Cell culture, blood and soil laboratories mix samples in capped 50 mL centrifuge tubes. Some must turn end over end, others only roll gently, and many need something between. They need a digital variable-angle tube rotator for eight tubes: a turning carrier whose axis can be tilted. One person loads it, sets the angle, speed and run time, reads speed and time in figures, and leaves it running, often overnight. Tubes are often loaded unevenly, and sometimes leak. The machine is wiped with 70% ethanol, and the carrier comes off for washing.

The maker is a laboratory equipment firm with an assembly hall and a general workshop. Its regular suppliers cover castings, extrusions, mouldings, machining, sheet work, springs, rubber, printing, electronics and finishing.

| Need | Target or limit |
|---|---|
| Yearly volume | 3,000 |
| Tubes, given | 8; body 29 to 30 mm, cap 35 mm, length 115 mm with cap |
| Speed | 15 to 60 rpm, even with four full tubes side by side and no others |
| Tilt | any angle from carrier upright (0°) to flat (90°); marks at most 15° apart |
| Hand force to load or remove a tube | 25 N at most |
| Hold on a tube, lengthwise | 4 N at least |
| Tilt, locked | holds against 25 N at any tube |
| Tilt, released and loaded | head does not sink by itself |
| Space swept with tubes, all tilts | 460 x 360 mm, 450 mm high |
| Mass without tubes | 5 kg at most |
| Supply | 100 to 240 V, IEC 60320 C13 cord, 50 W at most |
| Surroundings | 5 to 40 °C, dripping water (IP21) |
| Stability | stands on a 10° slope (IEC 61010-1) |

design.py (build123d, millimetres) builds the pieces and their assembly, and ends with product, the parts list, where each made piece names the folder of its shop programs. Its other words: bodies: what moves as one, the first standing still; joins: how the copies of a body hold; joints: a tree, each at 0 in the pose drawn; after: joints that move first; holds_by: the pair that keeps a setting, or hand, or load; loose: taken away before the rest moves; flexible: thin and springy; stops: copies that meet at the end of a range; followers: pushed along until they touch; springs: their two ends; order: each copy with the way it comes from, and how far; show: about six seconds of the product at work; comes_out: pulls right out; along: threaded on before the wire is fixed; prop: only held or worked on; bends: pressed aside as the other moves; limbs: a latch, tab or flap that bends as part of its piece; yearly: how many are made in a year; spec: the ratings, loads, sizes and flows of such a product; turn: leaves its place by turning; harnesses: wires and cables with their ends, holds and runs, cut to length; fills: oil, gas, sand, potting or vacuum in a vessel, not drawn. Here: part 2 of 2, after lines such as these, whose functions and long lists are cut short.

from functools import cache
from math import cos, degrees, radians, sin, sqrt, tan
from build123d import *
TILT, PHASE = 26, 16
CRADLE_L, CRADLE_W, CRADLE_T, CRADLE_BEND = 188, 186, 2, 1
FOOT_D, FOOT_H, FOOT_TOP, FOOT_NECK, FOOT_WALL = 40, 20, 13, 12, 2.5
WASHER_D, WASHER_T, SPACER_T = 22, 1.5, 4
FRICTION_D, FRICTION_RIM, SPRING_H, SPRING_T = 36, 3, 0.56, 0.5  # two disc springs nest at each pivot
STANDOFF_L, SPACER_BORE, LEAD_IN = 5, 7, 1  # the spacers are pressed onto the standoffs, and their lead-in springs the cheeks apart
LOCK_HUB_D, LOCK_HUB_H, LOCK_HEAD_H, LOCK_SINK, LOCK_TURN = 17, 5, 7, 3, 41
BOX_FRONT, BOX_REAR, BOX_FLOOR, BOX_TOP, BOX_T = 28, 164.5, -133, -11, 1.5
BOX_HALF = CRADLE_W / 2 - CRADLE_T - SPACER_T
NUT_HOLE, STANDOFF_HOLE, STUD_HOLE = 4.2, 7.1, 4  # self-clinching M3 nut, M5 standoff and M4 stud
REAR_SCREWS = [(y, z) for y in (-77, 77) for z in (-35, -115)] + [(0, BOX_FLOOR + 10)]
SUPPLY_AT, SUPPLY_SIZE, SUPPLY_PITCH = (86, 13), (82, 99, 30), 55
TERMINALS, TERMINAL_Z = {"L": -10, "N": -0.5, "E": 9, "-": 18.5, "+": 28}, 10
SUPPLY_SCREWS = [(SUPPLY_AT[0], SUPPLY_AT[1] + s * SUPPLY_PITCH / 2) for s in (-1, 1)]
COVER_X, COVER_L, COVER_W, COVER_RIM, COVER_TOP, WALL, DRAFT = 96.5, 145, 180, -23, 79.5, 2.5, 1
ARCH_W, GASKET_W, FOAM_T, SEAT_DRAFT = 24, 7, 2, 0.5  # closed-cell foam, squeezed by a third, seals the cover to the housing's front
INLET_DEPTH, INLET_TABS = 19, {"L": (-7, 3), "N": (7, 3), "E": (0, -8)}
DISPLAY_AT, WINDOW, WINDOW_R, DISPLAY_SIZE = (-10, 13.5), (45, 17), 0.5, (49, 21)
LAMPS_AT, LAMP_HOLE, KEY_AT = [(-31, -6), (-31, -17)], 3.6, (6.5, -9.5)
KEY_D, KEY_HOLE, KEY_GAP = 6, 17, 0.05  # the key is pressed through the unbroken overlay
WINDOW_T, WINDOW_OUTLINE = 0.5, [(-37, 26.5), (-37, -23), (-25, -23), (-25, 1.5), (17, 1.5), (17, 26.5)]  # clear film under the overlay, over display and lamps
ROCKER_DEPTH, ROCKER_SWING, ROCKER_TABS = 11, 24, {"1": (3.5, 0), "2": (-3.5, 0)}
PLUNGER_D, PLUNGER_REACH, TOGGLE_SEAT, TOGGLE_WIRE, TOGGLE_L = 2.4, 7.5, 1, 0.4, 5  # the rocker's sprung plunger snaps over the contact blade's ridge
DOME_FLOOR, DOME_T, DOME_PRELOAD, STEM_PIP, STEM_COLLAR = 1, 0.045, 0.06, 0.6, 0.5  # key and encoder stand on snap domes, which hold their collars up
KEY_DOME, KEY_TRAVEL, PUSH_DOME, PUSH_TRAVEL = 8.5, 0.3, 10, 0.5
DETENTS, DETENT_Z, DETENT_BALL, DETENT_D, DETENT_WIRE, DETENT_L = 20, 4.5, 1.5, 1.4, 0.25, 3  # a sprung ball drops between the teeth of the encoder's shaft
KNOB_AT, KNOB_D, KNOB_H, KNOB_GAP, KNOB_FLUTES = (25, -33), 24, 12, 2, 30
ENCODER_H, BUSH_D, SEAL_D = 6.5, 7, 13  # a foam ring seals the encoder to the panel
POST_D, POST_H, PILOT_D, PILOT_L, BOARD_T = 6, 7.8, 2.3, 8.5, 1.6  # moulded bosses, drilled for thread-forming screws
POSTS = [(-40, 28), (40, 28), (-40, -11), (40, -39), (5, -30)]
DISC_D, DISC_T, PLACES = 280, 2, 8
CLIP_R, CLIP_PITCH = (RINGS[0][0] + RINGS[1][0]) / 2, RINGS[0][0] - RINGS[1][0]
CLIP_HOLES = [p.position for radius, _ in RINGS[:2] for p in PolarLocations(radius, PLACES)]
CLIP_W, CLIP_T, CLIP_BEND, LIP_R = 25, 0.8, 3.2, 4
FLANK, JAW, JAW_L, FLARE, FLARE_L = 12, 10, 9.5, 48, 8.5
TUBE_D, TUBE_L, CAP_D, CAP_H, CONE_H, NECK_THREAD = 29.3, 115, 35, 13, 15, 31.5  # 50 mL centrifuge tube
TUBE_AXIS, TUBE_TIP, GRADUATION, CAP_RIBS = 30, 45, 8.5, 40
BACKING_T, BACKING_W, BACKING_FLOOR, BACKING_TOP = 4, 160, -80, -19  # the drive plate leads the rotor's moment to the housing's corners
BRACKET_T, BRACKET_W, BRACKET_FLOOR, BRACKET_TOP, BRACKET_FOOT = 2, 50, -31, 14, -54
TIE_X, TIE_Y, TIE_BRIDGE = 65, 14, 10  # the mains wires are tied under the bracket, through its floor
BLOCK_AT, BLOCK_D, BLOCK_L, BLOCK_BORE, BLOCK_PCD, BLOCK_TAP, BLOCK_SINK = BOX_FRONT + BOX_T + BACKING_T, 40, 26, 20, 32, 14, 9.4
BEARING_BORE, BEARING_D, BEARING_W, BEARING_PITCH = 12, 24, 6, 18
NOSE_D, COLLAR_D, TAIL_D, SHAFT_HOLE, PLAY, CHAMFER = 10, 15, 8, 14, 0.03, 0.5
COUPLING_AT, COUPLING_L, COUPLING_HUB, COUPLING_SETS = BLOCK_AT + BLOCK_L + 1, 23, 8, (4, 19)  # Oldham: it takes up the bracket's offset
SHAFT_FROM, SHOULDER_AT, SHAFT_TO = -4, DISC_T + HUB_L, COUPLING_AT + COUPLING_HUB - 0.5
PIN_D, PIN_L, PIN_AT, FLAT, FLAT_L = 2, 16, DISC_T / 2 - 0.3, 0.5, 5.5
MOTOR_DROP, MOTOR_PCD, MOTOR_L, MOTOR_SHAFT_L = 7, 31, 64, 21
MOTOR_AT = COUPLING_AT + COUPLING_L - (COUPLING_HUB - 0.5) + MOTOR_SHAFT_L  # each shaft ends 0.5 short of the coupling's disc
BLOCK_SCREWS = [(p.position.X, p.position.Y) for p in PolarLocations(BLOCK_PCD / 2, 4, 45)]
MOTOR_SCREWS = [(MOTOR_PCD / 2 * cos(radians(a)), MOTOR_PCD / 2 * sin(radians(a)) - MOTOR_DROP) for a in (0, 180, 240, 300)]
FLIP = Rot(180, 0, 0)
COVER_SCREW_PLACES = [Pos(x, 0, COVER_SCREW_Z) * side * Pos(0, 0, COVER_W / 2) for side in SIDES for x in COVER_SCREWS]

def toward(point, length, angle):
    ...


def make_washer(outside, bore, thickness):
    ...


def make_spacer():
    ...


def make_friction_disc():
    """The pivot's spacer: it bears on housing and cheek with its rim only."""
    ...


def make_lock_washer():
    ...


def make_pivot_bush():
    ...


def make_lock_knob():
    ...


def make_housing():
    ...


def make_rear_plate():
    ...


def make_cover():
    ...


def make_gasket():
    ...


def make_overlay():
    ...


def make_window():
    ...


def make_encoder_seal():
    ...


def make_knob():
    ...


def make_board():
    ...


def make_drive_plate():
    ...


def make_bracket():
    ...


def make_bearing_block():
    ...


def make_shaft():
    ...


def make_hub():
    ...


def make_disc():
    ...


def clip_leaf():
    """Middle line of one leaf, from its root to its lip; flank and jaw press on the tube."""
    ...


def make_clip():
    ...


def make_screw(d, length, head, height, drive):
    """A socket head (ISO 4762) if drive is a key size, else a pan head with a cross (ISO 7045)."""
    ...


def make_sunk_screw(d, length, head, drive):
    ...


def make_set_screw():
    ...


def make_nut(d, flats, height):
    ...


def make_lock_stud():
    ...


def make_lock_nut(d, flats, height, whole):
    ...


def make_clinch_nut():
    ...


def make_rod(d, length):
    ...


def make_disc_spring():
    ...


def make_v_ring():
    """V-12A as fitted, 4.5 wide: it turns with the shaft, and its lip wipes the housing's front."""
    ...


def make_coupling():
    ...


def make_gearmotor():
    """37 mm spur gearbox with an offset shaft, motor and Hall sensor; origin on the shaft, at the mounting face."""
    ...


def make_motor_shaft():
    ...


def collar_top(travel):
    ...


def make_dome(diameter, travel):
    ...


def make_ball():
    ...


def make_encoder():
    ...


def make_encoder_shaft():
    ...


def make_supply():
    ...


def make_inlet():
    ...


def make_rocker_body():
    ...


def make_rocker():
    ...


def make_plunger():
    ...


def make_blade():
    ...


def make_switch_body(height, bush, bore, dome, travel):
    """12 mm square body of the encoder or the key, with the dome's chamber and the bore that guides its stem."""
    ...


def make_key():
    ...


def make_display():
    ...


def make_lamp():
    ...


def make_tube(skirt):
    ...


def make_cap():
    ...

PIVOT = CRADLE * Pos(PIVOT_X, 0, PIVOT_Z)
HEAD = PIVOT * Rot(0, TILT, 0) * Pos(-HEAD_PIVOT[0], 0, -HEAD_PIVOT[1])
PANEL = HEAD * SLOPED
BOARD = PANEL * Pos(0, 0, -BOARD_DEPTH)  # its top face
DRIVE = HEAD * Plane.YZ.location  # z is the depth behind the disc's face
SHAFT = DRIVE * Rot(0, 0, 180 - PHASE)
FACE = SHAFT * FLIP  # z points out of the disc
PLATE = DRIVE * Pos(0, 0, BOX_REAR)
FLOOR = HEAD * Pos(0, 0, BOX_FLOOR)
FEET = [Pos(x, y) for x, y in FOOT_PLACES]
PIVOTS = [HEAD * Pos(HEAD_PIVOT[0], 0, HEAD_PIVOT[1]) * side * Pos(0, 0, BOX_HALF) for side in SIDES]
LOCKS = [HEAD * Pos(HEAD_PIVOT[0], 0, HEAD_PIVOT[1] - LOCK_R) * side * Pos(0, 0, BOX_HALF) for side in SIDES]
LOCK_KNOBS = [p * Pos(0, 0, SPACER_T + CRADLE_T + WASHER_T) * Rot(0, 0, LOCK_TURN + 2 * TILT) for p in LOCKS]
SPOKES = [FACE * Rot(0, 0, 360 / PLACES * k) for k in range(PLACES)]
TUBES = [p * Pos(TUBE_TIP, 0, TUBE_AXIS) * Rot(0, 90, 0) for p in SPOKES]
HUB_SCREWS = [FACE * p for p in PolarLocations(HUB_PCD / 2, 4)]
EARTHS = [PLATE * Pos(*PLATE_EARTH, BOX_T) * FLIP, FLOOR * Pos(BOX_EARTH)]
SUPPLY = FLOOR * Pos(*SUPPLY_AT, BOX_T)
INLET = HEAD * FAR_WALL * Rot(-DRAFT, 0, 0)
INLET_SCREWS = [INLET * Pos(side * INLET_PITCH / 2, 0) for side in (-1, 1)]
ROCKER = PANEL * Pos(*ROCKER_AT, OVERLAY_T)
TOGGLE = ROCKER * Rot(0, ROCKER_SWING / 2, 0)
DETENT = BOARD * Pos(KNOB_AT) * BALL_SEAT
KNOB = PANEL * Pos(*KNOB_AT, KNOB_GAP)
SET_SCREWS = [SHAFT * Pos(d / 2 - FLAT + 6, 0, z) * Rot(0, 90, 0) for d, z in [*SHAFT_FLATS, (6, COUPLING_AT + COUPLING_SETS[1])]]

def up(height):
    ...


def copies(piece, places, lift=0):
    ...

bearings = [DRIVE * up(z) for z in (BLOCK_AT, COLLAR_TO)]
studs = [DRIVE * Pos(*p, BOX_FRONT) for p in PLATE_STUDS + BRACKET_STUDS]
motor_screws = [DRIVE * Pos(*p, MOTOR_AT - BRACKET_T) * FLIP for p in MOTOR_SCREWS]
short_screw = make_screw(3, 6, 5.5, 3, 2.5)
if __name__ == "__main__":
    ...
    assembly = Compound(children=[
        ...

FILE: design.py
        *copies(make_washer(10, 5.3, 1), FEET, FOOT_H + CRADLE_T),  # Foot washer
        *copies(make_washer(10, 5.3, 0.5), FEET, FOOT_H + CRADLE_T + 1),  # Foot spring washer
        *copies(make_screw(5, 12, 8.5, 5, 4), FEET, FOOT_H + CRADLE_T + 1.5),  # Foot screw
        HEAD * make_housing(),  # Housing-1
        *copies(make_washer(STANDOFF_HOLE, 5, STANDOFF_L), PIVOTS + LOCKS, -BOX_T),  # Tilt nut
        *copies(make_clinch_nut(), [HEAD * p * FLIP for p in COVER_SCREW_PLACES], COVER_W / 2 - BOX_HALF + BOX_T),  # Cover nut
        *copies(make_clinch_nut(), [PLATE * Pos(p) * FLIP for p in REAR_SCREWS], BOX_T),  # Rear nut
        *copies(make_friction_disc(), PIVOTS),  # Friction disc
        *copies(make_spacer(), LOCKS),  # Spacer
        *copies(make_pivot_bush(), PIVOTS, SPACER_T + CRADLE_T),  # Pivot bush
        *copies(make_disc_spring(), PIVOTS + [p * up(SPRING_T) for p in PIVOTS], SPACER_T + CRADLE_T + WASHER_T),  # Pivot spring
        *copies(make_screw(5, 12, 8.5, 5, 4), PIVOTS, SPACER_T + CRADLE_T + WASHER_T + SPRING_H + SPRING_T),  # Pivot screw
        *copies(make_lock_washer(), LOCKS, SPACER_T + CRADLE_T),  # Lock washer
        *copies(make_lock_knob(), LOCK_KNOBS),  # Lock knob
        *copies(make_lock_stud(), LOCK_KNOBS, LOCK_SINK),  # Lock stud
        *copies(make_rod(STUD_HOLE, 15), studs),  # Plate stud
        DRIVE * up(BOX_FRONT + BOX_T) * make_drive_plate(),  # Drive plate-1
        *copies(make_lock_nut(4, 7, 3.2, 5), studs[:4], BOX_T + BACKING_T),  # Plate nut
        HEAD * make_bracket(),  # Motor bracket-1
        *copies(make_lock_nut(4, 7, 3.2, 5), studs[4:], BOX_T + BACKING_T + BRACKET_T),  # Bracket nut
        DRIVE * up(BLOCK_AT) * make_bearing_block(),  # Bearing block-1
        *copies(make_washer(BEARING_D, 15.9, BEARING_W), bearings),  # Bearing outer ring
        *copies(make_washer(15.8, BEARING_BORE, BEARING_W), bearings),  # Bearing inner ring
        *copies(make_sunk_screw(4, 16, 8.96, 2.5), [DRIVE * Pos(*p, BOX_FRONT + BOX_T) * FLIP for p in BLOCK_SCREWS], -0.22),  # Block screw
        SHAFT * make_shaft(),  # Shaft-1
        SHAFT * up(SHOULDER_AT) * make_v_ring(),  # Shaft seal-1
        SHAFT * up(COUPLING_AT) * make_coupling(),  # Coupling-1
        *copies(make_set_screw(), SET_SCREWS),  # Set screw
        DRIVE * up(MOTOR_AT) * make_gearmotor(),  # Gearmotor-1
        SHAFT * up(MOTOR_AT + 6) * FLIP * make_motor_shaft(),  # Gearmotor shaft-1
        *copies(make_washer(7, 3.2, 0.5), motor_screws),  # Motor washer
        *copies(short_screw, motor_screws, 0.5),  # Motor screw
        SHAFT * up(DISC_T) * make_hub(),  # Hub-1
        SHAFT * Pos(-PIN_L / 2, 0, PIN_AT) * Rot(0, 90, 0) * make_washer(PIN_D, 1.2, PIN_L),  # Drive pin-1
        SHAFT * make_disc(),  # Disc-1
        *copies(make_washer(9, 4.3, 0.8), HUB_SCREWS),  # Disc washer
        *copies(make_washer(9, 4.3, 0.5), HUB_SCREWS, 0.8),  # Disc spring washer
        *copies(make_screw(4, 10, 7, 4, 3), HUB_SCREWS, 1.3),  # Disc screw
        *copies(make_clip(), [p * Pos(CLIP_R, 0) for p in SPOKES]),  # Clip
        *copies(make_screw(3, 8, 5.5, 3, 2.5), [FACE * Pos(p) for p in CLIP_HOLES], CLIP_T),  # Clip screw
        *copies(make_lock_nut(3, 5.5, 2.4, 4), [FACE * Pos(p) * FLIP for p in CLIP_HOLES], DISC_T),  # Clip nut
        *copies(make_tube(True), TUBES[1::2]),  # Skirted tube
        *copies(make_tube(False), TUBES[::2]),  # Conical tube
        *copies(make_cap(), TUBES, TUBE_L),  # Tube cap
        SUPPLY * make_supply(),  # Power supply-1
        *copies(short_screw, [FLOOR * Pos(p) * FLIP for p in SUPPLY_SCREWS]),  # Supply screw
        PLATE * make_rear_plate(),  # Rear plate-1
        *copies(short_screw, [PLATE * Pos(p) for p in REAR_SCREWS], BOX_T),  # Rear screw
        INLET * make_inlet(),  # Mains inlet-1
        *copies(make_screw(3, 12, 5.6, 2.4, 0), INLET_SCREWS, 3),  # Inlet screw
        *copies(make_lock_nut(3, 5.5, 2.4, 4), [p * FLIP for p in INLET_SCREWS], WALL),  # Inlet nut
        *copies(make_rod(STUD_HOLE, 12), EARTHS),  # Earth stud
        *copies(make_nut(4, 7, 3.2), EARTHS, BOX_T + 1.6),  # Earth nut
        *copies(make_washer(8, 4.3, 0.5), EARTHS, BOX_T + 1.1),  # Earth washer
        DRIVE * up(BOX_FRONT - FOAM_T) * make_gasket(),  # Cover gasket-1
        HEAD * make_cover(),  # Cover-1
        *copies(make_sunk_screw(3, 6, 5.6, 0), [HEAD * p for p in COVER_SCREW_PLACES], -0.2),  # Cover screw
        PANEL * up(-WINDOW_T) * make_window(),  # Window-1
        PANEL * make_overlay(),  # Overlay-1
        ROCKER * make_rocker_body(),  # Power switch-1
        TOGGLE * make_rocker(),  # Power rocker-1
        TOGGLE * up(TOGGLE_SEAT - TOGGLE_L) * make_washer(PLUNGER_D, PLUNGER_D - 2 * TOGGLE_WIRE, TOGGLE_L),  # Rocker spring-1
        TOGGLE * up(-PLUNGER_REACH) * make_plunger(),  # Rocker plunger-1
        ROCKER * make_blade(),  # Contact blade-1
        BOARD * up(-BOARD_T) * make_board(),  # Control board-1
        *copies(make_screw(2.9, 9.5, 5.5, 2.4, 0), [BOARD * Pos(p) * FLIP for p in POSTS], BOARD_T),  # Board screw
        BOARD * Pos(DISPLAY_AT) * make_display(),  # Display-1
        *copies(make_lamp(), [BOARD * Pos(p) for p in LAMPS_AT]),  # Lamp
        BOARD * Pos(KEY_AT) * make_switch_body(3.5, 4, 5.1, KEY_DOME, KEY_TRAVEL),  # Key switch-1
        BOARD * Pos(*KEY_AT, DOME_FLOOR) * make_dome(KEY_DOME, KEY_TRAVEL),  # Key dome-1
        BOARD * Pos(*KEY_AT, collar_top(KEY_TRAVEL)) * make_key(),  # Mode key-1
        BOARD * Pos(KNOB_AT) * make_encoder(),  # Encoder-1
        BOARD * Pos(*KNOB_AT, DOME_FLOOR) * make_dome(PUSH_DOME, PUSH_TRAVEL),  # Encoder dome-1
        DETENT * make_ball(),  # Detent ball-1
        DETENT * up(DETENT_BALL / 2) * make_washer(DETENT_D, DETENT_D - 2 * DETENT_WIRE, DETENT_L),  # Detent spring-1
        BOARD * Pos(*KNOB_AT, ENCODER_H) * make_encoder_seal(),  # Encoder seal-1
        BOARD * Pos(*KNOB_AT, collar_top(PUSH_TRAVEL)) * make_encoder_shaft(),  # Encoder shaft-1
        KNOB * make_knob(),  # Knob-1
    ])


def at(place, x=0, y=0, z=0):
    return [round(v, 3) for v in (place * Pos(x, y, z)).position]


def way(place, x=0, y=0, z=1):
    return [round(v, 5) for v in (place * Pos(x, y, z)).position - place.position]


def named(piece, count, first=1):
    return [f"{piece}-{k}" for k in range(first, first + count)]


def put(pieces, place, travel, x=0, y=0, z=1):
    return {"put": [pieces] if isinstance(pieces, str) else pieces, "from": way(place, x, y, z), "travel": travel}


def made(folder, material, finish, **more):
    return {"folder": folder, "material": material, "finish": finish, **more}


def thread(male, d, pitch, start, end):
    return {"male": male, "d": d, "pitch": pitch, "from": list(start), "to": list(end)}


def tabs(piece, kind, place, pins, z):
    return {"on": piece, "by": kind, "at": at(place, z=z), "out": way(place, z=-1), "pins": {name: at(place, *pin, z) for name, pin in pins.items()}}


def terminals(names):
    pins = {name: at(SUPPLY, TERMINALS[name], -SUPPLY_SIZE[1] / 2, TERMINAL_Z) for name in names}
    return {"on": "Power supply-1", "by": "ferrule", "at": [sum(c) / len(pins) for c in zip(*pins.values())], "out": [0, -1, 0], "pins": pins}


def act(name, joint, start, end, grip, place, hold, by, curve, source="worked"):
    return {"act": name, "joint": joint, "from": start, "to": end, "grip": grip, "at": place, "hold": hold, "by": by, "curve": curve, "source": source}


def both(key):
    return [key + " near", key + " far"]


STEEL, USUAL, WORLD = "stainless steel", "usual values", Location()
TUBE_NAMES = [f"{kind} tube-{k}" for k in range(1, 5) for kind in ("Conical", "Skirted")]
MOTOR = "brushed DC gearmotor 24 V 10 W, 37 mm, 50:1, 80 rpm, 0.6 N m, with two-channel Hall sensor"
ENCODER = "rotary encoder 12 mm, 20 detents 12 N mm, with push switch 5 N and slit knurled 6 mm shaft; detent coil 4.2 N/mm, free length 3.9"
KEY = "tact switch 12 x 12, 2.6 N, with round cap"
SWITCH = "snap-in rocker switch 21 x 15, 250 V 6 A, 5 N, sealed to IP65; toggle coil 4.5 N/mm, free length 6.5"
LOCK_GRIP, LOCK_RUBS = at(LOCK_KNOBS[0], 12, 0, LOCK_HUB_H + 3), [["Lock knob-1", "Lock washer-1"], ["Lock stud-1", "Tilt nut-3"]]
TUBE_GRIP, RIM_GRIP = at(TUBES[0], z=45), at(SPOKES[1] * Rot(0, 0, 180 / PLACES), DISC_D / 2 - 5, 0, -DISC_T / 2)
LEAF_ROOT, LEAF_OPENS = toward(clip_leaf()[0], CLIP_BEND + CLIP_T, 90 - FLANK), 5
ROTOR = ["Disc-1", "Hub-1", "Shaft-1", "Drive pin-1", "Shaft seal-1", "Coupling-1", "Gearmotor shaft-1", *named("Set screw", 3), *named("Bearing inner ring", 2),
         *named("Disc washer", 4), *named("Disc spring washer", 4), *named("Disc screw", 4), *named("Clip", PLACES), *named("Clip screw", 2 * PLACES), *named("Clip nut", 2 * PLACES)]
HOUSING = ["Housing-1", *named("Tilt nut", 4), *named("Cover nut", 4), *named("Rear nut", 5), *named("Friction disc", 2), *named("Spacer", 2), *named("Pivot bush", 2),
           *named("Pivot spring", 4), *named("Pivot screw", 2), *named("Lock washer", 2), "Drive plate-1", *named("Plate stud", 6), *named("Plate nut", 4),
           "Motor bracket-1", *named("Bracket nut", 2), "Bearing block-1", *named("Bearing outer ring", 2), *named("Block screw", 4),
           "Gearmotor-1", *named("Motor washer", 4), *named("Motor screw", 4), "Power supply-1", *named("Supply screw", 2), "Rear plate-1", *named("Rear screw", 5),
           "Mains inlet-1", *named("Inlet screw", 2), *named("Inlet nut", 2), *named("Earth stud", 2), *named("Earth nut", 2), *named("Earth washer", 2),
           "Cover gasket-1", "Cover-1", *named("Cover screw", 4), "Window-1", "Overlay-1", "Power switch-1", "Contact blade-1", "Control board-1",
           *named("Board screw", 5), "Display-1", *named("Lamp", 2), "Key switch-1", "Key dome-1", "Encoder-1", "Encoder dome-1", "Detent spring-1", "Encoder seal-1"]

product = {
    "name": "Digital tilting tube rotator, 8 x 50 mL",
    "yearly": 3000,
    "pieces": {
        "Cradle": made("cradle", "steel DC01", "#a3b0b3 paint"),
        "Housing": made("housing", "steel DC01", "#939fad paint"),
        "Rear plate": made("rear_plate", "steel DC01", "#939fad paint"),
        "Drive plate": made("drive_plate", "aluminium 5052-H32", "aluminium"),
        "Motor bracket": made("motor_bracket", "galvanised steel DX51D", "zinc steel"),
        "Disc": made("disc", "stainless steel 304", "stainless steel"),
        "Clip": made("clip", "stainless spring steel 301", STEEL, flexible=True),
        "Cover": made("cover", "ABS V0", "#8f9b9d plastic"),
        "Knob": made("knob", "ABS", "#8c9dab plastic"),
        "Foot": made("foot", "ABS", "#95a3aa plastic"),
        "Tread": made("tread", "rubber NBR", "grey rubber"),
        "Overlay": made("overlay", "PET", "#d9dde0 plastic", flexible=True),  # 0.25 film, which gives over the key
        "Window": made("window", "PET", "clear"),
        "Cover gasket": made("cover_gasket", "foam", "black foam"),  # closed-cell EPDM sponge, as is the encoder's seal
        "Encoder seal": made("encoder_seal", "foam", "black foam"),
        "Friction disc": made("friction_disc", "acetal (POM)", "white plastic"),
        "Spacer": made("spacer", "acetal (POM)", "white plastic"),
        "Pivot bush": made("pivot_bush", "acetal (POM)", "white plastic"),
        "Lock washer": made("lock_washer", "acetal (POM)", "white plastic"),
        "Lock knob": made("lock_knob", "bakelite", "black plastic"),
        "Bearing block": made("bearing_block", "aluminium 6061-T6", "aluminium"),
        "Shaft": made("shaft", "stainless steel 303", STEEL),
        "Hub": made("hub", "aluminium 6061-T6", "aluminium"),
        "Control board": made("control_board", "FR4", "green plastic"),
        **{name: {"bought": size, "finish": STEEL} for name, size in {
            "Foot washer": "ISO7089 M5", "Foot spring washer": "DIN137 M5", "Foot screw": "ISO4762 M5x12",
            "Tilt nut": "STANDOFF M5x5", "Cover nut": "CLINCH M3", "Rear nut": "CLINCH M3", "Pivot screw": "ISO4762 M5x12", "Lock stud": "ISO4017 M5x12",
            "Bearing outer ring": "BEARING 6901", "Bearing inner ring": "BEARING 6901", "Block screw": "ISO10642 M4x16",
            "Set screw": "ISO4026 M4x6", "Motor screw": "ISO4762 M3x6", "Motor washer": "DIN137 M3",
            "Plate stud": "STUD M4x15", "Plate nut": "ISO10511 M4", "Bracket nut": "ISO10511 M4", "Disc washer": "ISO7089 M4",
            "Disc spring washer": "DIN137 M4", "Disc screw": "ISO4762 M4x10", "Clip screw": "ISO4762 M3x8", "Clip nut": "ISO10511 M3", "Supply screw": "ISO4762 M3x6",
            "Rear screw": "ISO4762 M3x6", "Inlet screw": "ISO7045 M3x12", "Inlet nut": "ISO10511 M3", "Earth stud": "STUD M4x12",
            "Earth nut": "ISO4032 M4", "Board screw": "TAPPING 2.9x9.5"}.items()},
        "Drive pin": {"bought": "slotted spring pin ISO 8752 2 x 16", "material": "stainless spring steel 301", "finish": STEEL},
        "Pivot spring": {"bought": "disc spring washer DIN 2093 A10, 10 x 5.2 x 0.5, 0.75 free, 330 N", "material": "stainless spring steel 301", "finish": STEEL},
        "Earth washer": {"bought": "serrated lock washer DIN 6798 A M4", "material": "stainless spring steel 301", "finish": STEEL},
        "Shaft seal": {"bought": "V-ring shaft seal V-12A", "material": "rubber NBR", "finish": "black rubber"},
        "Foot insert": {"bought": "INSERT M5x8"},
        "Cover screw": {"bought": "countersunk cross-head screw ISO 7046 M3 x 6", "material": "stainless steel 304", "finish": STEEL,
                        "threads": [thread(True, 3, 0.5, (0, 0, -1.3), (0, 0, -6))]},
        "Coupling": {"bought": "Oldham coupling 20 x 23, 1.5 N m, 1 mm offset, bores 8 and 6", "material": "aluminium 7075-T6", "finish": "aluminium", "grams": 14,
                     "threads": [thread(False, 4, 0.7, (10, 0, z), (d / 2, 0, z)) for d, z in zip((TAIL_D, 6), COUPLING_SETS)]},
        "Gearmotor": {"bought": MOTOR, "finish": "zinc steel", "grams": 220, "threads": [thread(False, 3, 0.5, (*p, 0), (*p, 6)) for p in MOTOR_SCREWS]},
        "Gearmotor shaft": {"bought": MOTOR, "finish": "steel", "grams": 6},
        "Power supply": {"bought": "enclosed switching power supply 100-240 V to 24 V 35 W", "finish": "aluminium", "grams": 230,
                         "threads": [thread(False, 3, 0.5, (0, y, 0), (0, y, 6)) for y in (-SUPPLY_PITCH / 2, SUPPLY_PITCH / 2)]},
        "Mains inlet": {"bought": "mains inlet IEC 60320 C14 250 V 10 A with fuse 5 x 20 T1 A", "finish": "black plastic", "grams": 18},
        "Power switch": {"bought": SWITCH, "material": "PA6", "finish": "black plastic", "grams": 4},
        "Power rocker": {"bought": SWITCH, "material": "PA6", "finish": "black plastic", "grams": 1},
        "Rocker spring": {"bought": SWITCH, "material": "spring steel", "finish": "steel", "grams": 0.06},
        "Rocker plunger": {"bought": SWITCH, "material": "PA6", "finish": "white plastic", "grams": 0.02},
        "Contact blade": {"bought": SWITCH, "material": "brass C260", "finish": "brass", "grams": 0.2},
        "Display": {"bought": "segment LCD module 5 V 0.05 W with I2C driver", "finish": "#1c261e plastic", "grams": 12},
        "Lamp": {"bought": "red/green LED 3 mm on a spacer, 2 V 5 mA", "finish": "#3c5a42 plastic", "grams": 0.3},
        "Key switch": {"bought": KEY, "finish": "black plastic", "grams": 1},
        "Mode key": {"bought": KEY, "finish": "#d9dde0 plastic", "grams": 0.5},
        "Key dome": {"bought": KEY, "material": "stainless spring steel 301", "finish": STEEL, "flexible": True},
        "Encoder": {"bought": ENCODER, "finish": "zinc steel", "grams": 4},
        "Encoder shaft": {"bought": ENCODER, "finish": "aluminium", "grams": 2},
        "Encoder dome": {"bought": ENCODER, "material": "stainless spring steel 301", "finish": STEEL, "flexible": True},
        "Detent ball": {"bought": ENCODER, "material": "bearing steel 100Cr6", "finish": "steel"},
        "Detent spring": {"bought": ENCODER, "material": "spring steel", "finish": "steel", "grams": 0.01},
        "Skirted tube": {"bought": "centrifuge tube 50 mL, skirted", "material": "PP medical", "finish": "clear", "grams": 11, "prop": True,
                         "threads": [thread(True, NECK_THREAD, 3, (0, 0, TUBE_L - 11.5), (0, 0, TUBE_L - 1.5))]},
        "Conical tube": {"bought": "centrifuge tube 50 mL, conical", "material": "PP medical", "finish": "clear", "grams": 10, "prop": True,
                         "threads": [thread(True, NECK_THREAD, 3, (0, 0, TUBE_L - 11.5), (0, 0, TUBE_L - 1.5))]},
        "Tube cap": {"bought": "screw cap for a 50 mL centrifuge tube", "material": "HDPE", "finish": "#d8202a plastic", "grams": 3, "prop": True,
                     "threads": [thread(False, NECK_THREAD, 3, (0, 0, -CAP_H), (0, 0, -1.5))]},
    },
    "bodies": {
        "stand": ["Cradle-1"], "head": HOUSING, "rotor": ROTOR,
        **{name: [f"Lock knob-{k}", f"Lock stud-{k}"] for k, name in enumerate(both("lock"), 1)},
        "rocker": ["Power rocker-1", "Rocker spring-1"], "plunger": ["Rocker plunger-1"], "key": ["Mode key-1"], "knob": ["Knob-1", "Encoder shaft-1"], "detent": ["Detent ball-1"],
        **{f"tube {k}": [name, f"Tube cap-{k}"] for k, name in enumerate(TUBE_NAMES, 1)},
    },
    "joins": [
        *[[f"{piece}-{k}", f"Foot-{k}", how] for k in range(1, 5) for piece, how in (("Tread", "glue"), ("Foot insert", "press"))],
        *[[nut, "Housing-1", "press"] for nut in [*named("Tilt nut", 4), *named("Cover nut", 4), *named("Rear nut", 5), *named("Plate stud", 6), "Earth stud-2"]],
        ["Earth stud-1", "Rear plate-1", "press"], ["Shaft seal-1", "Shaft-1", "press"],
        *[[spacer, nut, "press"] for spacer, nut in zip(named("Friction disc", 2) + named("Spacer", 2), named("Tilt nut", 4))],
        ["Drive pin-1", "Shaft-1", "press"],
        *[[f"Lock knob-{k}", f"Lock stud-{k}", "overmould"] for k in (1, 2)],
        *[[ring, "Shaft-1", "press"] for ring in named("Bearing inner ring", 2)],
        *[[f"Pivot screw-{k}", f"Tilt nut-{k}", "glue"] for k in (1, 2)],  # threadlocker; the screw is set to 0.7 N m, which presses its two springs to 660 N
        *[[f"Set screw-{k}", piece, "glue"] for k, piece in enumerate(["Hub-1", "Coupling-1", "Coupling-1"], 1)],  # threadlocker
        ["Cover gasket-1", "Housing-1", "glue"], ["Overlay-1", "Cover-1", "glue"], ["Window-1", "Overlay-1", "glue"],  # self-adhesive
        ["Power switch-1", "Cover-1", "snap"], ["Knob-1", "Encoder shaft-1", "press"],
        *[[part, "Control board-1", "solder"] for part in ["Display-1", "Key switch-1", "Encoder-1", *named("Lamp", 2)]],
    ],
    "joints": [
        {"name": "tilt", "type": "hinge", "on": "stand", "moves": "head", "at": at(PIVOT), "axis": [0, 1, 0], "range": [-TILT, 90 - TILT],
         "after": dict.fromkeys(both("lock"), 360), "holds_by": ["Lock washer-1", "Cradle-1"]},  # both cheeks are squeezed, each between washer and spacer
        *[{"name": name, "type": "screw", "on": "head", "moves": name, "at": at(place), "axis": way(place), "pitch": 0.8, "range": [0, 7 * 360], "comes_out": True}
          for name, place in zip(both("lock"), LOCKS)],
        {"name": "spin", "type": "hinge", "on": "head", "moves": "rotor", "at": at(SHAFT), "axis": way(FACE)},  # the driver brakes and holds it; switched off, a heavy side may sink
        {"name": "power", "type": "hinge", "on": "head", "moves": "rocker", "at": at(ROCKER), "axis": way(ROCKER, 0, -1, 0), "range": [0, ROCKER_SWING],
         "holds_by": ["Rocker plunger-1", "Contact blade-1"]},
        {"name": "plunger", "type": "slide", "on": "rocker", "moves": "plunger", "at": at(TOGGLE, z=-PLUNGER_REACH), "axis": way(TOGGLE), "range": [0, 0.6]},
        {"name": "mode", "type": "slide", "on": "head", "moves": "key", "at": at(PANEL, *KEY_AT), "axis": way(PANEL, z=-1), "range": [0, KEY_TRAVEL],
         "holds_by": ["Key switch-1", "Mode key-1"]},
        {"name": "dial", "type": "turn-slide", "on": "head", "moves": "knob", "at": at(KNOB), "axis": way(KNOB, z=-1), "range": {"slide": [0, PUSH_TRAVEL], "turn": [-360, 360]},
         "holds_by": ["Encoder-1", "Encoder shaft-1"]},  # it turns without end, and springs back from a push
        {"name": "detent", "type": "slide", "on": "head", "moves": "detent", "at": at(DETENT), "axis": way(DETENT), "range": [0, 0.25]},
        *[{"name": f"tube {k}", "type": "slide", "on": "rotor", "moves": f"tube {k}", "at": at(place, CLIP_R, 0, TUBE_AXIS), "axis": way(FACE), "range": [0, 32],
           "loose": True, "holds_by": [f"Clip-{k}", name]} for k, (name, place) in enumerate(zip(TUBE_NAMES, SPOKES), 1)],
    ],
    "stops": [*[{"joint": "tilt", "at": end, "between": ["Lock stud-1", "Cradle-1"]} for end in (-TILT, 90 - TILT)],
              *[{"joint": "power", "at": end, "between": ["Power rocker-1", "Power switch-1"]} for end in (0, ROCKER_SWING)]],
    "limbs": [{"name": f"{clip} {side} leaf", "of": clip, "box": [[-CLIP_W, min(0, s * TUBE_D), LEAF_ROOT[1]], [CLIP_W, max(0, s * TUBE_D), 2 * TUBE_AXIS]],
               "at": at(place, CLIP_R, s * LEAF_ROOT[0], LEAF_ROOT[1]), "axis": way(place, -s, 0, 0), "range": [0, LEAF_OPENS]}
              for clip, place in zip(named("Clip", PLACES), SPOKES) for side, s in (("left", 1), ("right", -1))],
    "bends": [*[[f"Clip-{k}", name] for k, name in enumerate(TUBE_NAMES, 1)], ["Key dome-1", "Mode key-1"], ["Encoder dome-1", "Encoder shaft-1"]],
    "followers": [{"joint": "plunger", "between": ["Rocker plunger-1", "Contact blade-1"], "toward": -1},
                  {"joint": "detent", "between": ["Detent ball-1", "Encoder shaft-1"], "toward": -1}],
    "springs": [{"copy": "Rocker spring-1", "from": ["rocker", at(TOGGLE, z=TOGGLE_SEAT)], "to": ["plunger", at(TOGGLE, z=TOGGLE_SEAT - TOGGLE_L)]},
                {"copy": "Detent spring-1", "from": ["head", at(DETENT, z=DETENT_BALL / 2 + DETENT_L)], "to": ["detent", at(DETENT, z=DETENT_BALL / 2)]}],
    "fills": [{"in": name, "of": "water", "litres": 0.05} for name in TUBE_NAMES],
    "order": [
        {"put": ["Cradle-1"]},
        {"group": "feet", "steps": [{"put": named("Foot", 4)}, put(named("Foot insert", 4), WORLD, 12), put(named("Tread", 4), WORLD, 8, z=-1)]},
        put("@feet", WORLD, 20, z=-1),
        *[put(named(piece, 4), WORLD, 20) for piece in ("Foot washer", "Foot spring washer", "Foot screw")],
        {"group": "head", "steps": [
            {"put": ["Housing-1"]},  # nuts and studs are clinched into spots that were masked from the powder
            *[put([f"Tilt nut-{k}", f"Tilt nut-{k + 2}", *named("Cover nut", 2, 2 * k - 1)], place, 8, z=-1) for k, place in enumerate(PIVOTS, 1)],
            put([*named("Rear nut", 5), *named("Plate stud", 6)], DRIVE, 18, z=-1),
            put("Earth stud-2", HEAD, 15, z=-1),
            {"group": "drive", "steps": [
                {"put": ["Shaft-1"]},
                put(["Bearing outer ring-1", "Bearing inner ring-1"], DRIVE, 46, z=-1),
                put(["Bearing outer ring-2", "Bearing inner ring-2"], DRIVE, 20),
                put("Bearing block-1", DRIVE, 38),
                put("Drive plate-1", DRIVE, 40, z=-1),
                put(named("Block screw", 4), DRIVE, 20, z=-1),
                put("Coupling-1", DRIVE, 12),
                put("Set screw-2", SHAFT, 12, 1, 0, 0)]},
            {"put": ["@drive"], "path": [way(DRIVE, z=40), way(HEAD, z=90)]},
            {"put": named("Plate nut", 4), "path": [way(DRIVE, z=12), way(HEAD, z=90)]},
            {"put": ["Power supply-1"], "path": [way(HEAD, z=20), way(DRIVE, z=130)]},
            put(named("Supply screw", 2), HEAD, 10, z=-1),
            {"group": "motor", "steps": [
                {"put": ["Motor bracket-1"]},
                put(["Gearmotor-1", "Gearmotor shaft-1"], DRIVE, 25),
                *[put(named(piece, 4), DRIVE, 65, z=-1) for piece in ("Motor washer", "Motor screw")]]},
            put("@motor", DRIVE, 140),
            put(named("Bracket nut", 2), DRIVE, 135),
            put("Set screw-3", SHAFT, 12, 1, 0, 0),
            put(["Cover gasket-1", "Shaft seal-1"], DRIVE, 35, z=-1),
            put("Hub-1", DRIVE, 30, z=-1),
            put("Drive pin-1", SHAFT, 18, 1, 0, 0),
            put("Set screw-1", SHAFT, 12, 1, 0, 0),
            put("Earth washer-2", HEAD, 14),
            put("Earth nut-2", HEAD, 14),
            {"group": "back", "steps": [{"put": ["Rear plate-1"]}, put("Earth stud-1", DRIVE, 15)]},
            put("@back", DRIVE, 40),
            put(named("Rear screw", 5), DRIVE, 10),
            *[{"put": [piece], "path": [way(DRIVE, z=-14), way(HEAD, z=60)]} for piece in ("Earth washer-1", "Earth nut-1")],
            {"group": "cover", "steps": [
                {"put": ["Cover-1"]},
                put("Window-1", PANEL, 10),
                put("Overlay-1", PANEL, 10),
                put(["Power switch-1", "Power rocker-1", "Rocker spring-1", "Rocker plunger-1", "Contact blade-1"], PANEL, 20),
                {"group": "board", "steps": [
                    {"put": ["Control board-1"]},
                    put(["Display-1", *named("Lamp", 2)], PANEL, 10),
                    put(["Key switch-1", "Key dome-1", "Mode key-1"], PANEL, 10),
                    put(["Encoder-1", "Encoder shaft-1", "Encoder dome-1", "Detent ball-1", "Detent spring-1"], PANEL, 10),
                    put("Encoder seal-1", PANEL, 20)]},
                put("@board", PANEL, 80, z=-1),
                put(named("Board screw", 5), PANEL, 12, z=-1),
                put("Knob-1", PANEL, 15),
                put("Mains inlet-1", INLET, 30),
                put(named("Inlet screw", 2), INLET, 15),
                {"put": named("Inlet nut", 2), "path": [way(INLET, z=-10), way(HEAD, z=-65)]}]},
            put("@cover", HEAD, 70),
            *[put([*named("Cover screw", 2, 2 * k - 1), f"Friction disc-{k}", f"Spacer-{k}"], place, 12) for k, place in enumerate(PIVOTS, 1)]]},
        put("@head", WORLD, 160),
        *[step for k, place in enumerate(PIVOTS, 1) for step in (
            put([f"Pivot bush-{k}", f"Lock washer-{k}"], place, 8),
            put(f"Pivot spring-{k}", place, 8),
            put(f"Pivot spring-{k + 2}", place, 8),
            put(f"Pivot screw-{k}", place, 20),
            {"group": f"lock {k}", "steps": [{"put": [f"Lock stud-{k}"]}, put(f"Lock knob-{k}", place, 10)]},  # the knob is moulded over the stud
            put(f"@lock {k}", place, 18))],
        {"group": "disc", "steps": [{"put": ["Disc-1"]}, put(named("Clip", PLACES), FACE, 10), put(named("Clip screw", 2 * PLACES), FACE, 50),
                                    put(named("Clip nut", 2 * PLACES), FACE, 10, z=-1)]},
        put("@disc", FACE, 15),
        *[put(named(piece, 4), FACE, 15) for piece in ("Disc washer", "Disc spring washer", "Disc screw")],
        *[step for k, name in enumerate(TUBE_NAMES, 1) for step in (
            {"group": f"tube {k}", "steps": [{"put": [name]}, put(f"Tube cap-{k}", TUBES[k - 1], 15)]},
            put(f"@tube {k}", FACE, 35))],
    ],

    "harnesses": [
        {"name": "Mains", "after": "Set screw-1",
         "ends": {"inlet": tabs("Mains inlet-1", "spade 4.8", INLET, INLET_TABS, -INLET_DEPTH),
                  "switch": tabs("Power switch-1", "spade 4.8", ROCKER, ROCKER_TABS, -ROCKER_DEPTH),
                  "ac": terminals("LNE"),
                  "plate": {"on": "Earth stud-1", "by": "ring M4", "at": at(EARTHS[0], z=BOX_T), "out": [0, -1, 0], "row": way(EARTHS[0])},
                  "box": {"on": "Earth stud-2", "by": "ring M4", "at": at(EARTHS[1], z=BOX_T), "out": way(HEAD, 1, 0, 0), "row": way(EARTHS[1])}},
         "holds": {**{name: {"tie": "Motor bracket-1", "at": at(HEAD, TIE_X, side * TIE_Y, BRACKET_FLOOR - 3.5), "along": [0, -1, 0]} for name, side in (("far", 1), ("near", -1))},
                   "fork": {"at": at(HEAD, TIE_X, -55, -55), "along": way(HEAD, 0, -1, -1), "body": "head"}},
         "runs": [{"via": ["inlet", 190, at(HEAD, 105, 55, -30), "far", 2 * TIE_Y, "near", 50, "fork"], "cover": "sleeve"},
                  {"via": ["fork", 130, at(HEAD, 90, -65, -35), "switch"], "cover": "sleeve"}, ["fork", 100, "ac"], ["fork", 110, "box"], ["fork", 150, "plate"]],
         "wires": [["L", "inlet.L", "switch.1", "0.75 mm2 brown", 0.4], ["L switched", "switch.2", "ac.L", "0.75 mm2 brown", 0.4], ["N", "inlet.N", "ac.N", "0.75 mm2 blue", 0.4],
                   *[["PE", a, b, "0.75 mm2 green-yellow"] for a, b in (("inlet.E", "box.1"), ("box.1", "plate.1"), ("plate.1", "ac.E"))]]},
        {"name": "Supply", "after": "Set screw-1",
         "ends": {"dc": terminals("-+"), "board": {"board": "Control board-1", "ref": "J1"}},
         "holds": {"tie": {"tie": "Gearmotor-1", "at": at(HEAD, 130, -19.5, -MOTOR_DROP), "along": way(HEAD, 1, 0, 0)}},
         "runs": [{"via": ["dc", 150, "tie", 105, "board"], "cover": "sleeve"}],
         "wires": [["VIN", "dc.+", "board.1", "AWG22 red", 0.7], ["GND", "dc.-", "board.2", "AWG22 black", 0.7]]},
        {"name": "Motor", "after": "Set screw-1",
         "ends": {"motor": {"on": "Gearmotor-1", "by": "JST PH 6", "at": at(DRIVE, 20, -MOTOR_DROP, MOTOR_AT + MOTOR_L - 4), "out": [0, 1, 0], "row": way(HEAD)},
                  "board": {"board": "Control board-1", "ref": "J2"}},
         "runs": [["motor", 110, "board"]],
         "wires": [[net, f"board.{k}", f"motor.{k}", f"AWG24 {colour}", amps] for k, (net, colour, amps) in enumerate(
             [("MOTOR_A", "red", 0.6), ("MOTOR_B", "white", 0.6), ("GND", "black", 0.01), ("VHALL", "blue", 0.01), ("HALL_A", "yellow", 0.01), ("HALL_B", "green", 0.01)], 1)]},
    ],
    "spec": {
        "volts": 230, "watts": 40, "ip": 21, "rpm": 70, "grams": 4500, "range_c": [5, 40], "meets": ["water", "ethanol"],
        "wetted": ["Conical tube-1", "Skirted tube-1", "Tube cap-1"],
        "work": [{"drive": "spin", "by": "motor", "out": "spin", "travel": 360, "newtons": 400, "rated": 600}],
        "loads": [{"joint": "spin", "newton_metres": 0.6}, {"on": "Clip-1", "newtons": 25, "way": way(FACE, z=-1), "at": at(SPOKES[0], CLIP_R)}],
        "acts": [
            act("loosen the tilt lock", "lock near", 0, 360, "Lock knob-1", LOCK_GRIP, "Cover-1", LOCK_RUBS, [[0, 700], [15, 350], [40, 20], [360, 15]], USUAL),
            act("tilt the head", "tilt", -TILT, 90 - TILT, "Disc-1", RIM_GRIP, "Cradle-1",
                [["Friction disc-1", "Cradle-1"], ["Friction disc-2", "Cradle-1"], *named("Pivot spring", 4)], [[-TILT, 41], [0, 37], [34, 30], [90 - TILT, 23]]),
            act("tighten the tilt lock", "lock near", 360, 0, "Lock knob-1", LOCK_GRIP, "Cover-1", LOCK_RUBS, [[360, 15], [40, 20], [15, 500], [0, 1000]], USUAL),
            act("push a tube into its clip", "tube 1", 32, 0, TUBE_NAMES[0], TUBE_GRIP, "Disc-1", [["Clip-1", TUBE_NAMES[0]]],
                [[32, 0], [17, 0], [16, 4], [14, 11], [12, 14], [10, 13], [8, 9], [4, 2], [1, 1], [0, 16]]),
            act("switch on", "power", 0, ROCKER_SWING, "Power rocker-1", at(ROCKER, -6, 0, 4), "Cradle-1", ["Rocker spring-1", ["Rocker plunger-1", "Contact blade-1"]],
                [[0, 5.2], [9.5, 4.5], [12, 1.5], [14.5, -1.2], [23, -2.2], [ROCKER_SWING, 5]]),
            act("key press", "mode", 0, KEY_TRAVEL, "Mode key-1", at(PANEL, *KEY_AT, -KEY_GAP), "Cradle-1", ["Key dome-1", "rated snap of the bought switch", "stretch of the film over it"],
                [[0, 0.7], [0.15, 3.5], [0.25, 3], [KEY_TRAVEL, 5]], USUAL),
            act("knob detent", "dial.turn", 0, 36, "Knob-1", at(KNOB, KNOB_D / 2 - 0.5, 0, KNOB_H / 2), "Cradle-1", ["Detent spring-1", ["Detent ball-1", "Encoder shaft-1"]],
                [[0, 0], [1, 12], [9, 1.5], [17, -8], [18, 0], [19, 12], [27, 1.5], [35, -8], [36, 0]]),
            act("push the knob to start or stop", "dial.slide", 0, PUSH_TRAVEL, "Knob-1", at(KNOB, z=KNOB_H + 2.5), "Cradle-1", ["Encoder dome-1", "rated snap of the bought encoder"],
                [[0, 1], [0.3, 5], [0.4, 3], [PUSH_TRAVEL, 6]], USUAL),
            act("pull a tube out of its clip", "tube 1", 0, 32, TUBE_NAMES[0], TUBE_GRIP, "Disc-1", [["Clip-1", TUBE_NAMES[0]]],
                [[0, 0], [1, 13], [4, 16], [8, 8], [10, 3], [12, -1], [14, -3], [16, -2], [17, 0], [32, 0]])],
    },
    "show": [
        {"move": {"power": ROCKER_SWING}, "light": True, "seconds": 0.4},
        {"move": {"dial.turn": 120}, "seconds": 0.6},
        {"move": {"spin": 360}, "seconds": 1.8, "steady": True},
        {"move": dict.fromkeys(both("lock"), 360), "seconds": 0.5},
        {"move": {"tilt": 90 - TILT}, "seconds": 1},
        {"move": dict.fromkeys(both("lock"), 0), "seconds": 0.5},
        {"move": {"spin": 540}, "seconds": 1, "steady": True},
    ],
}
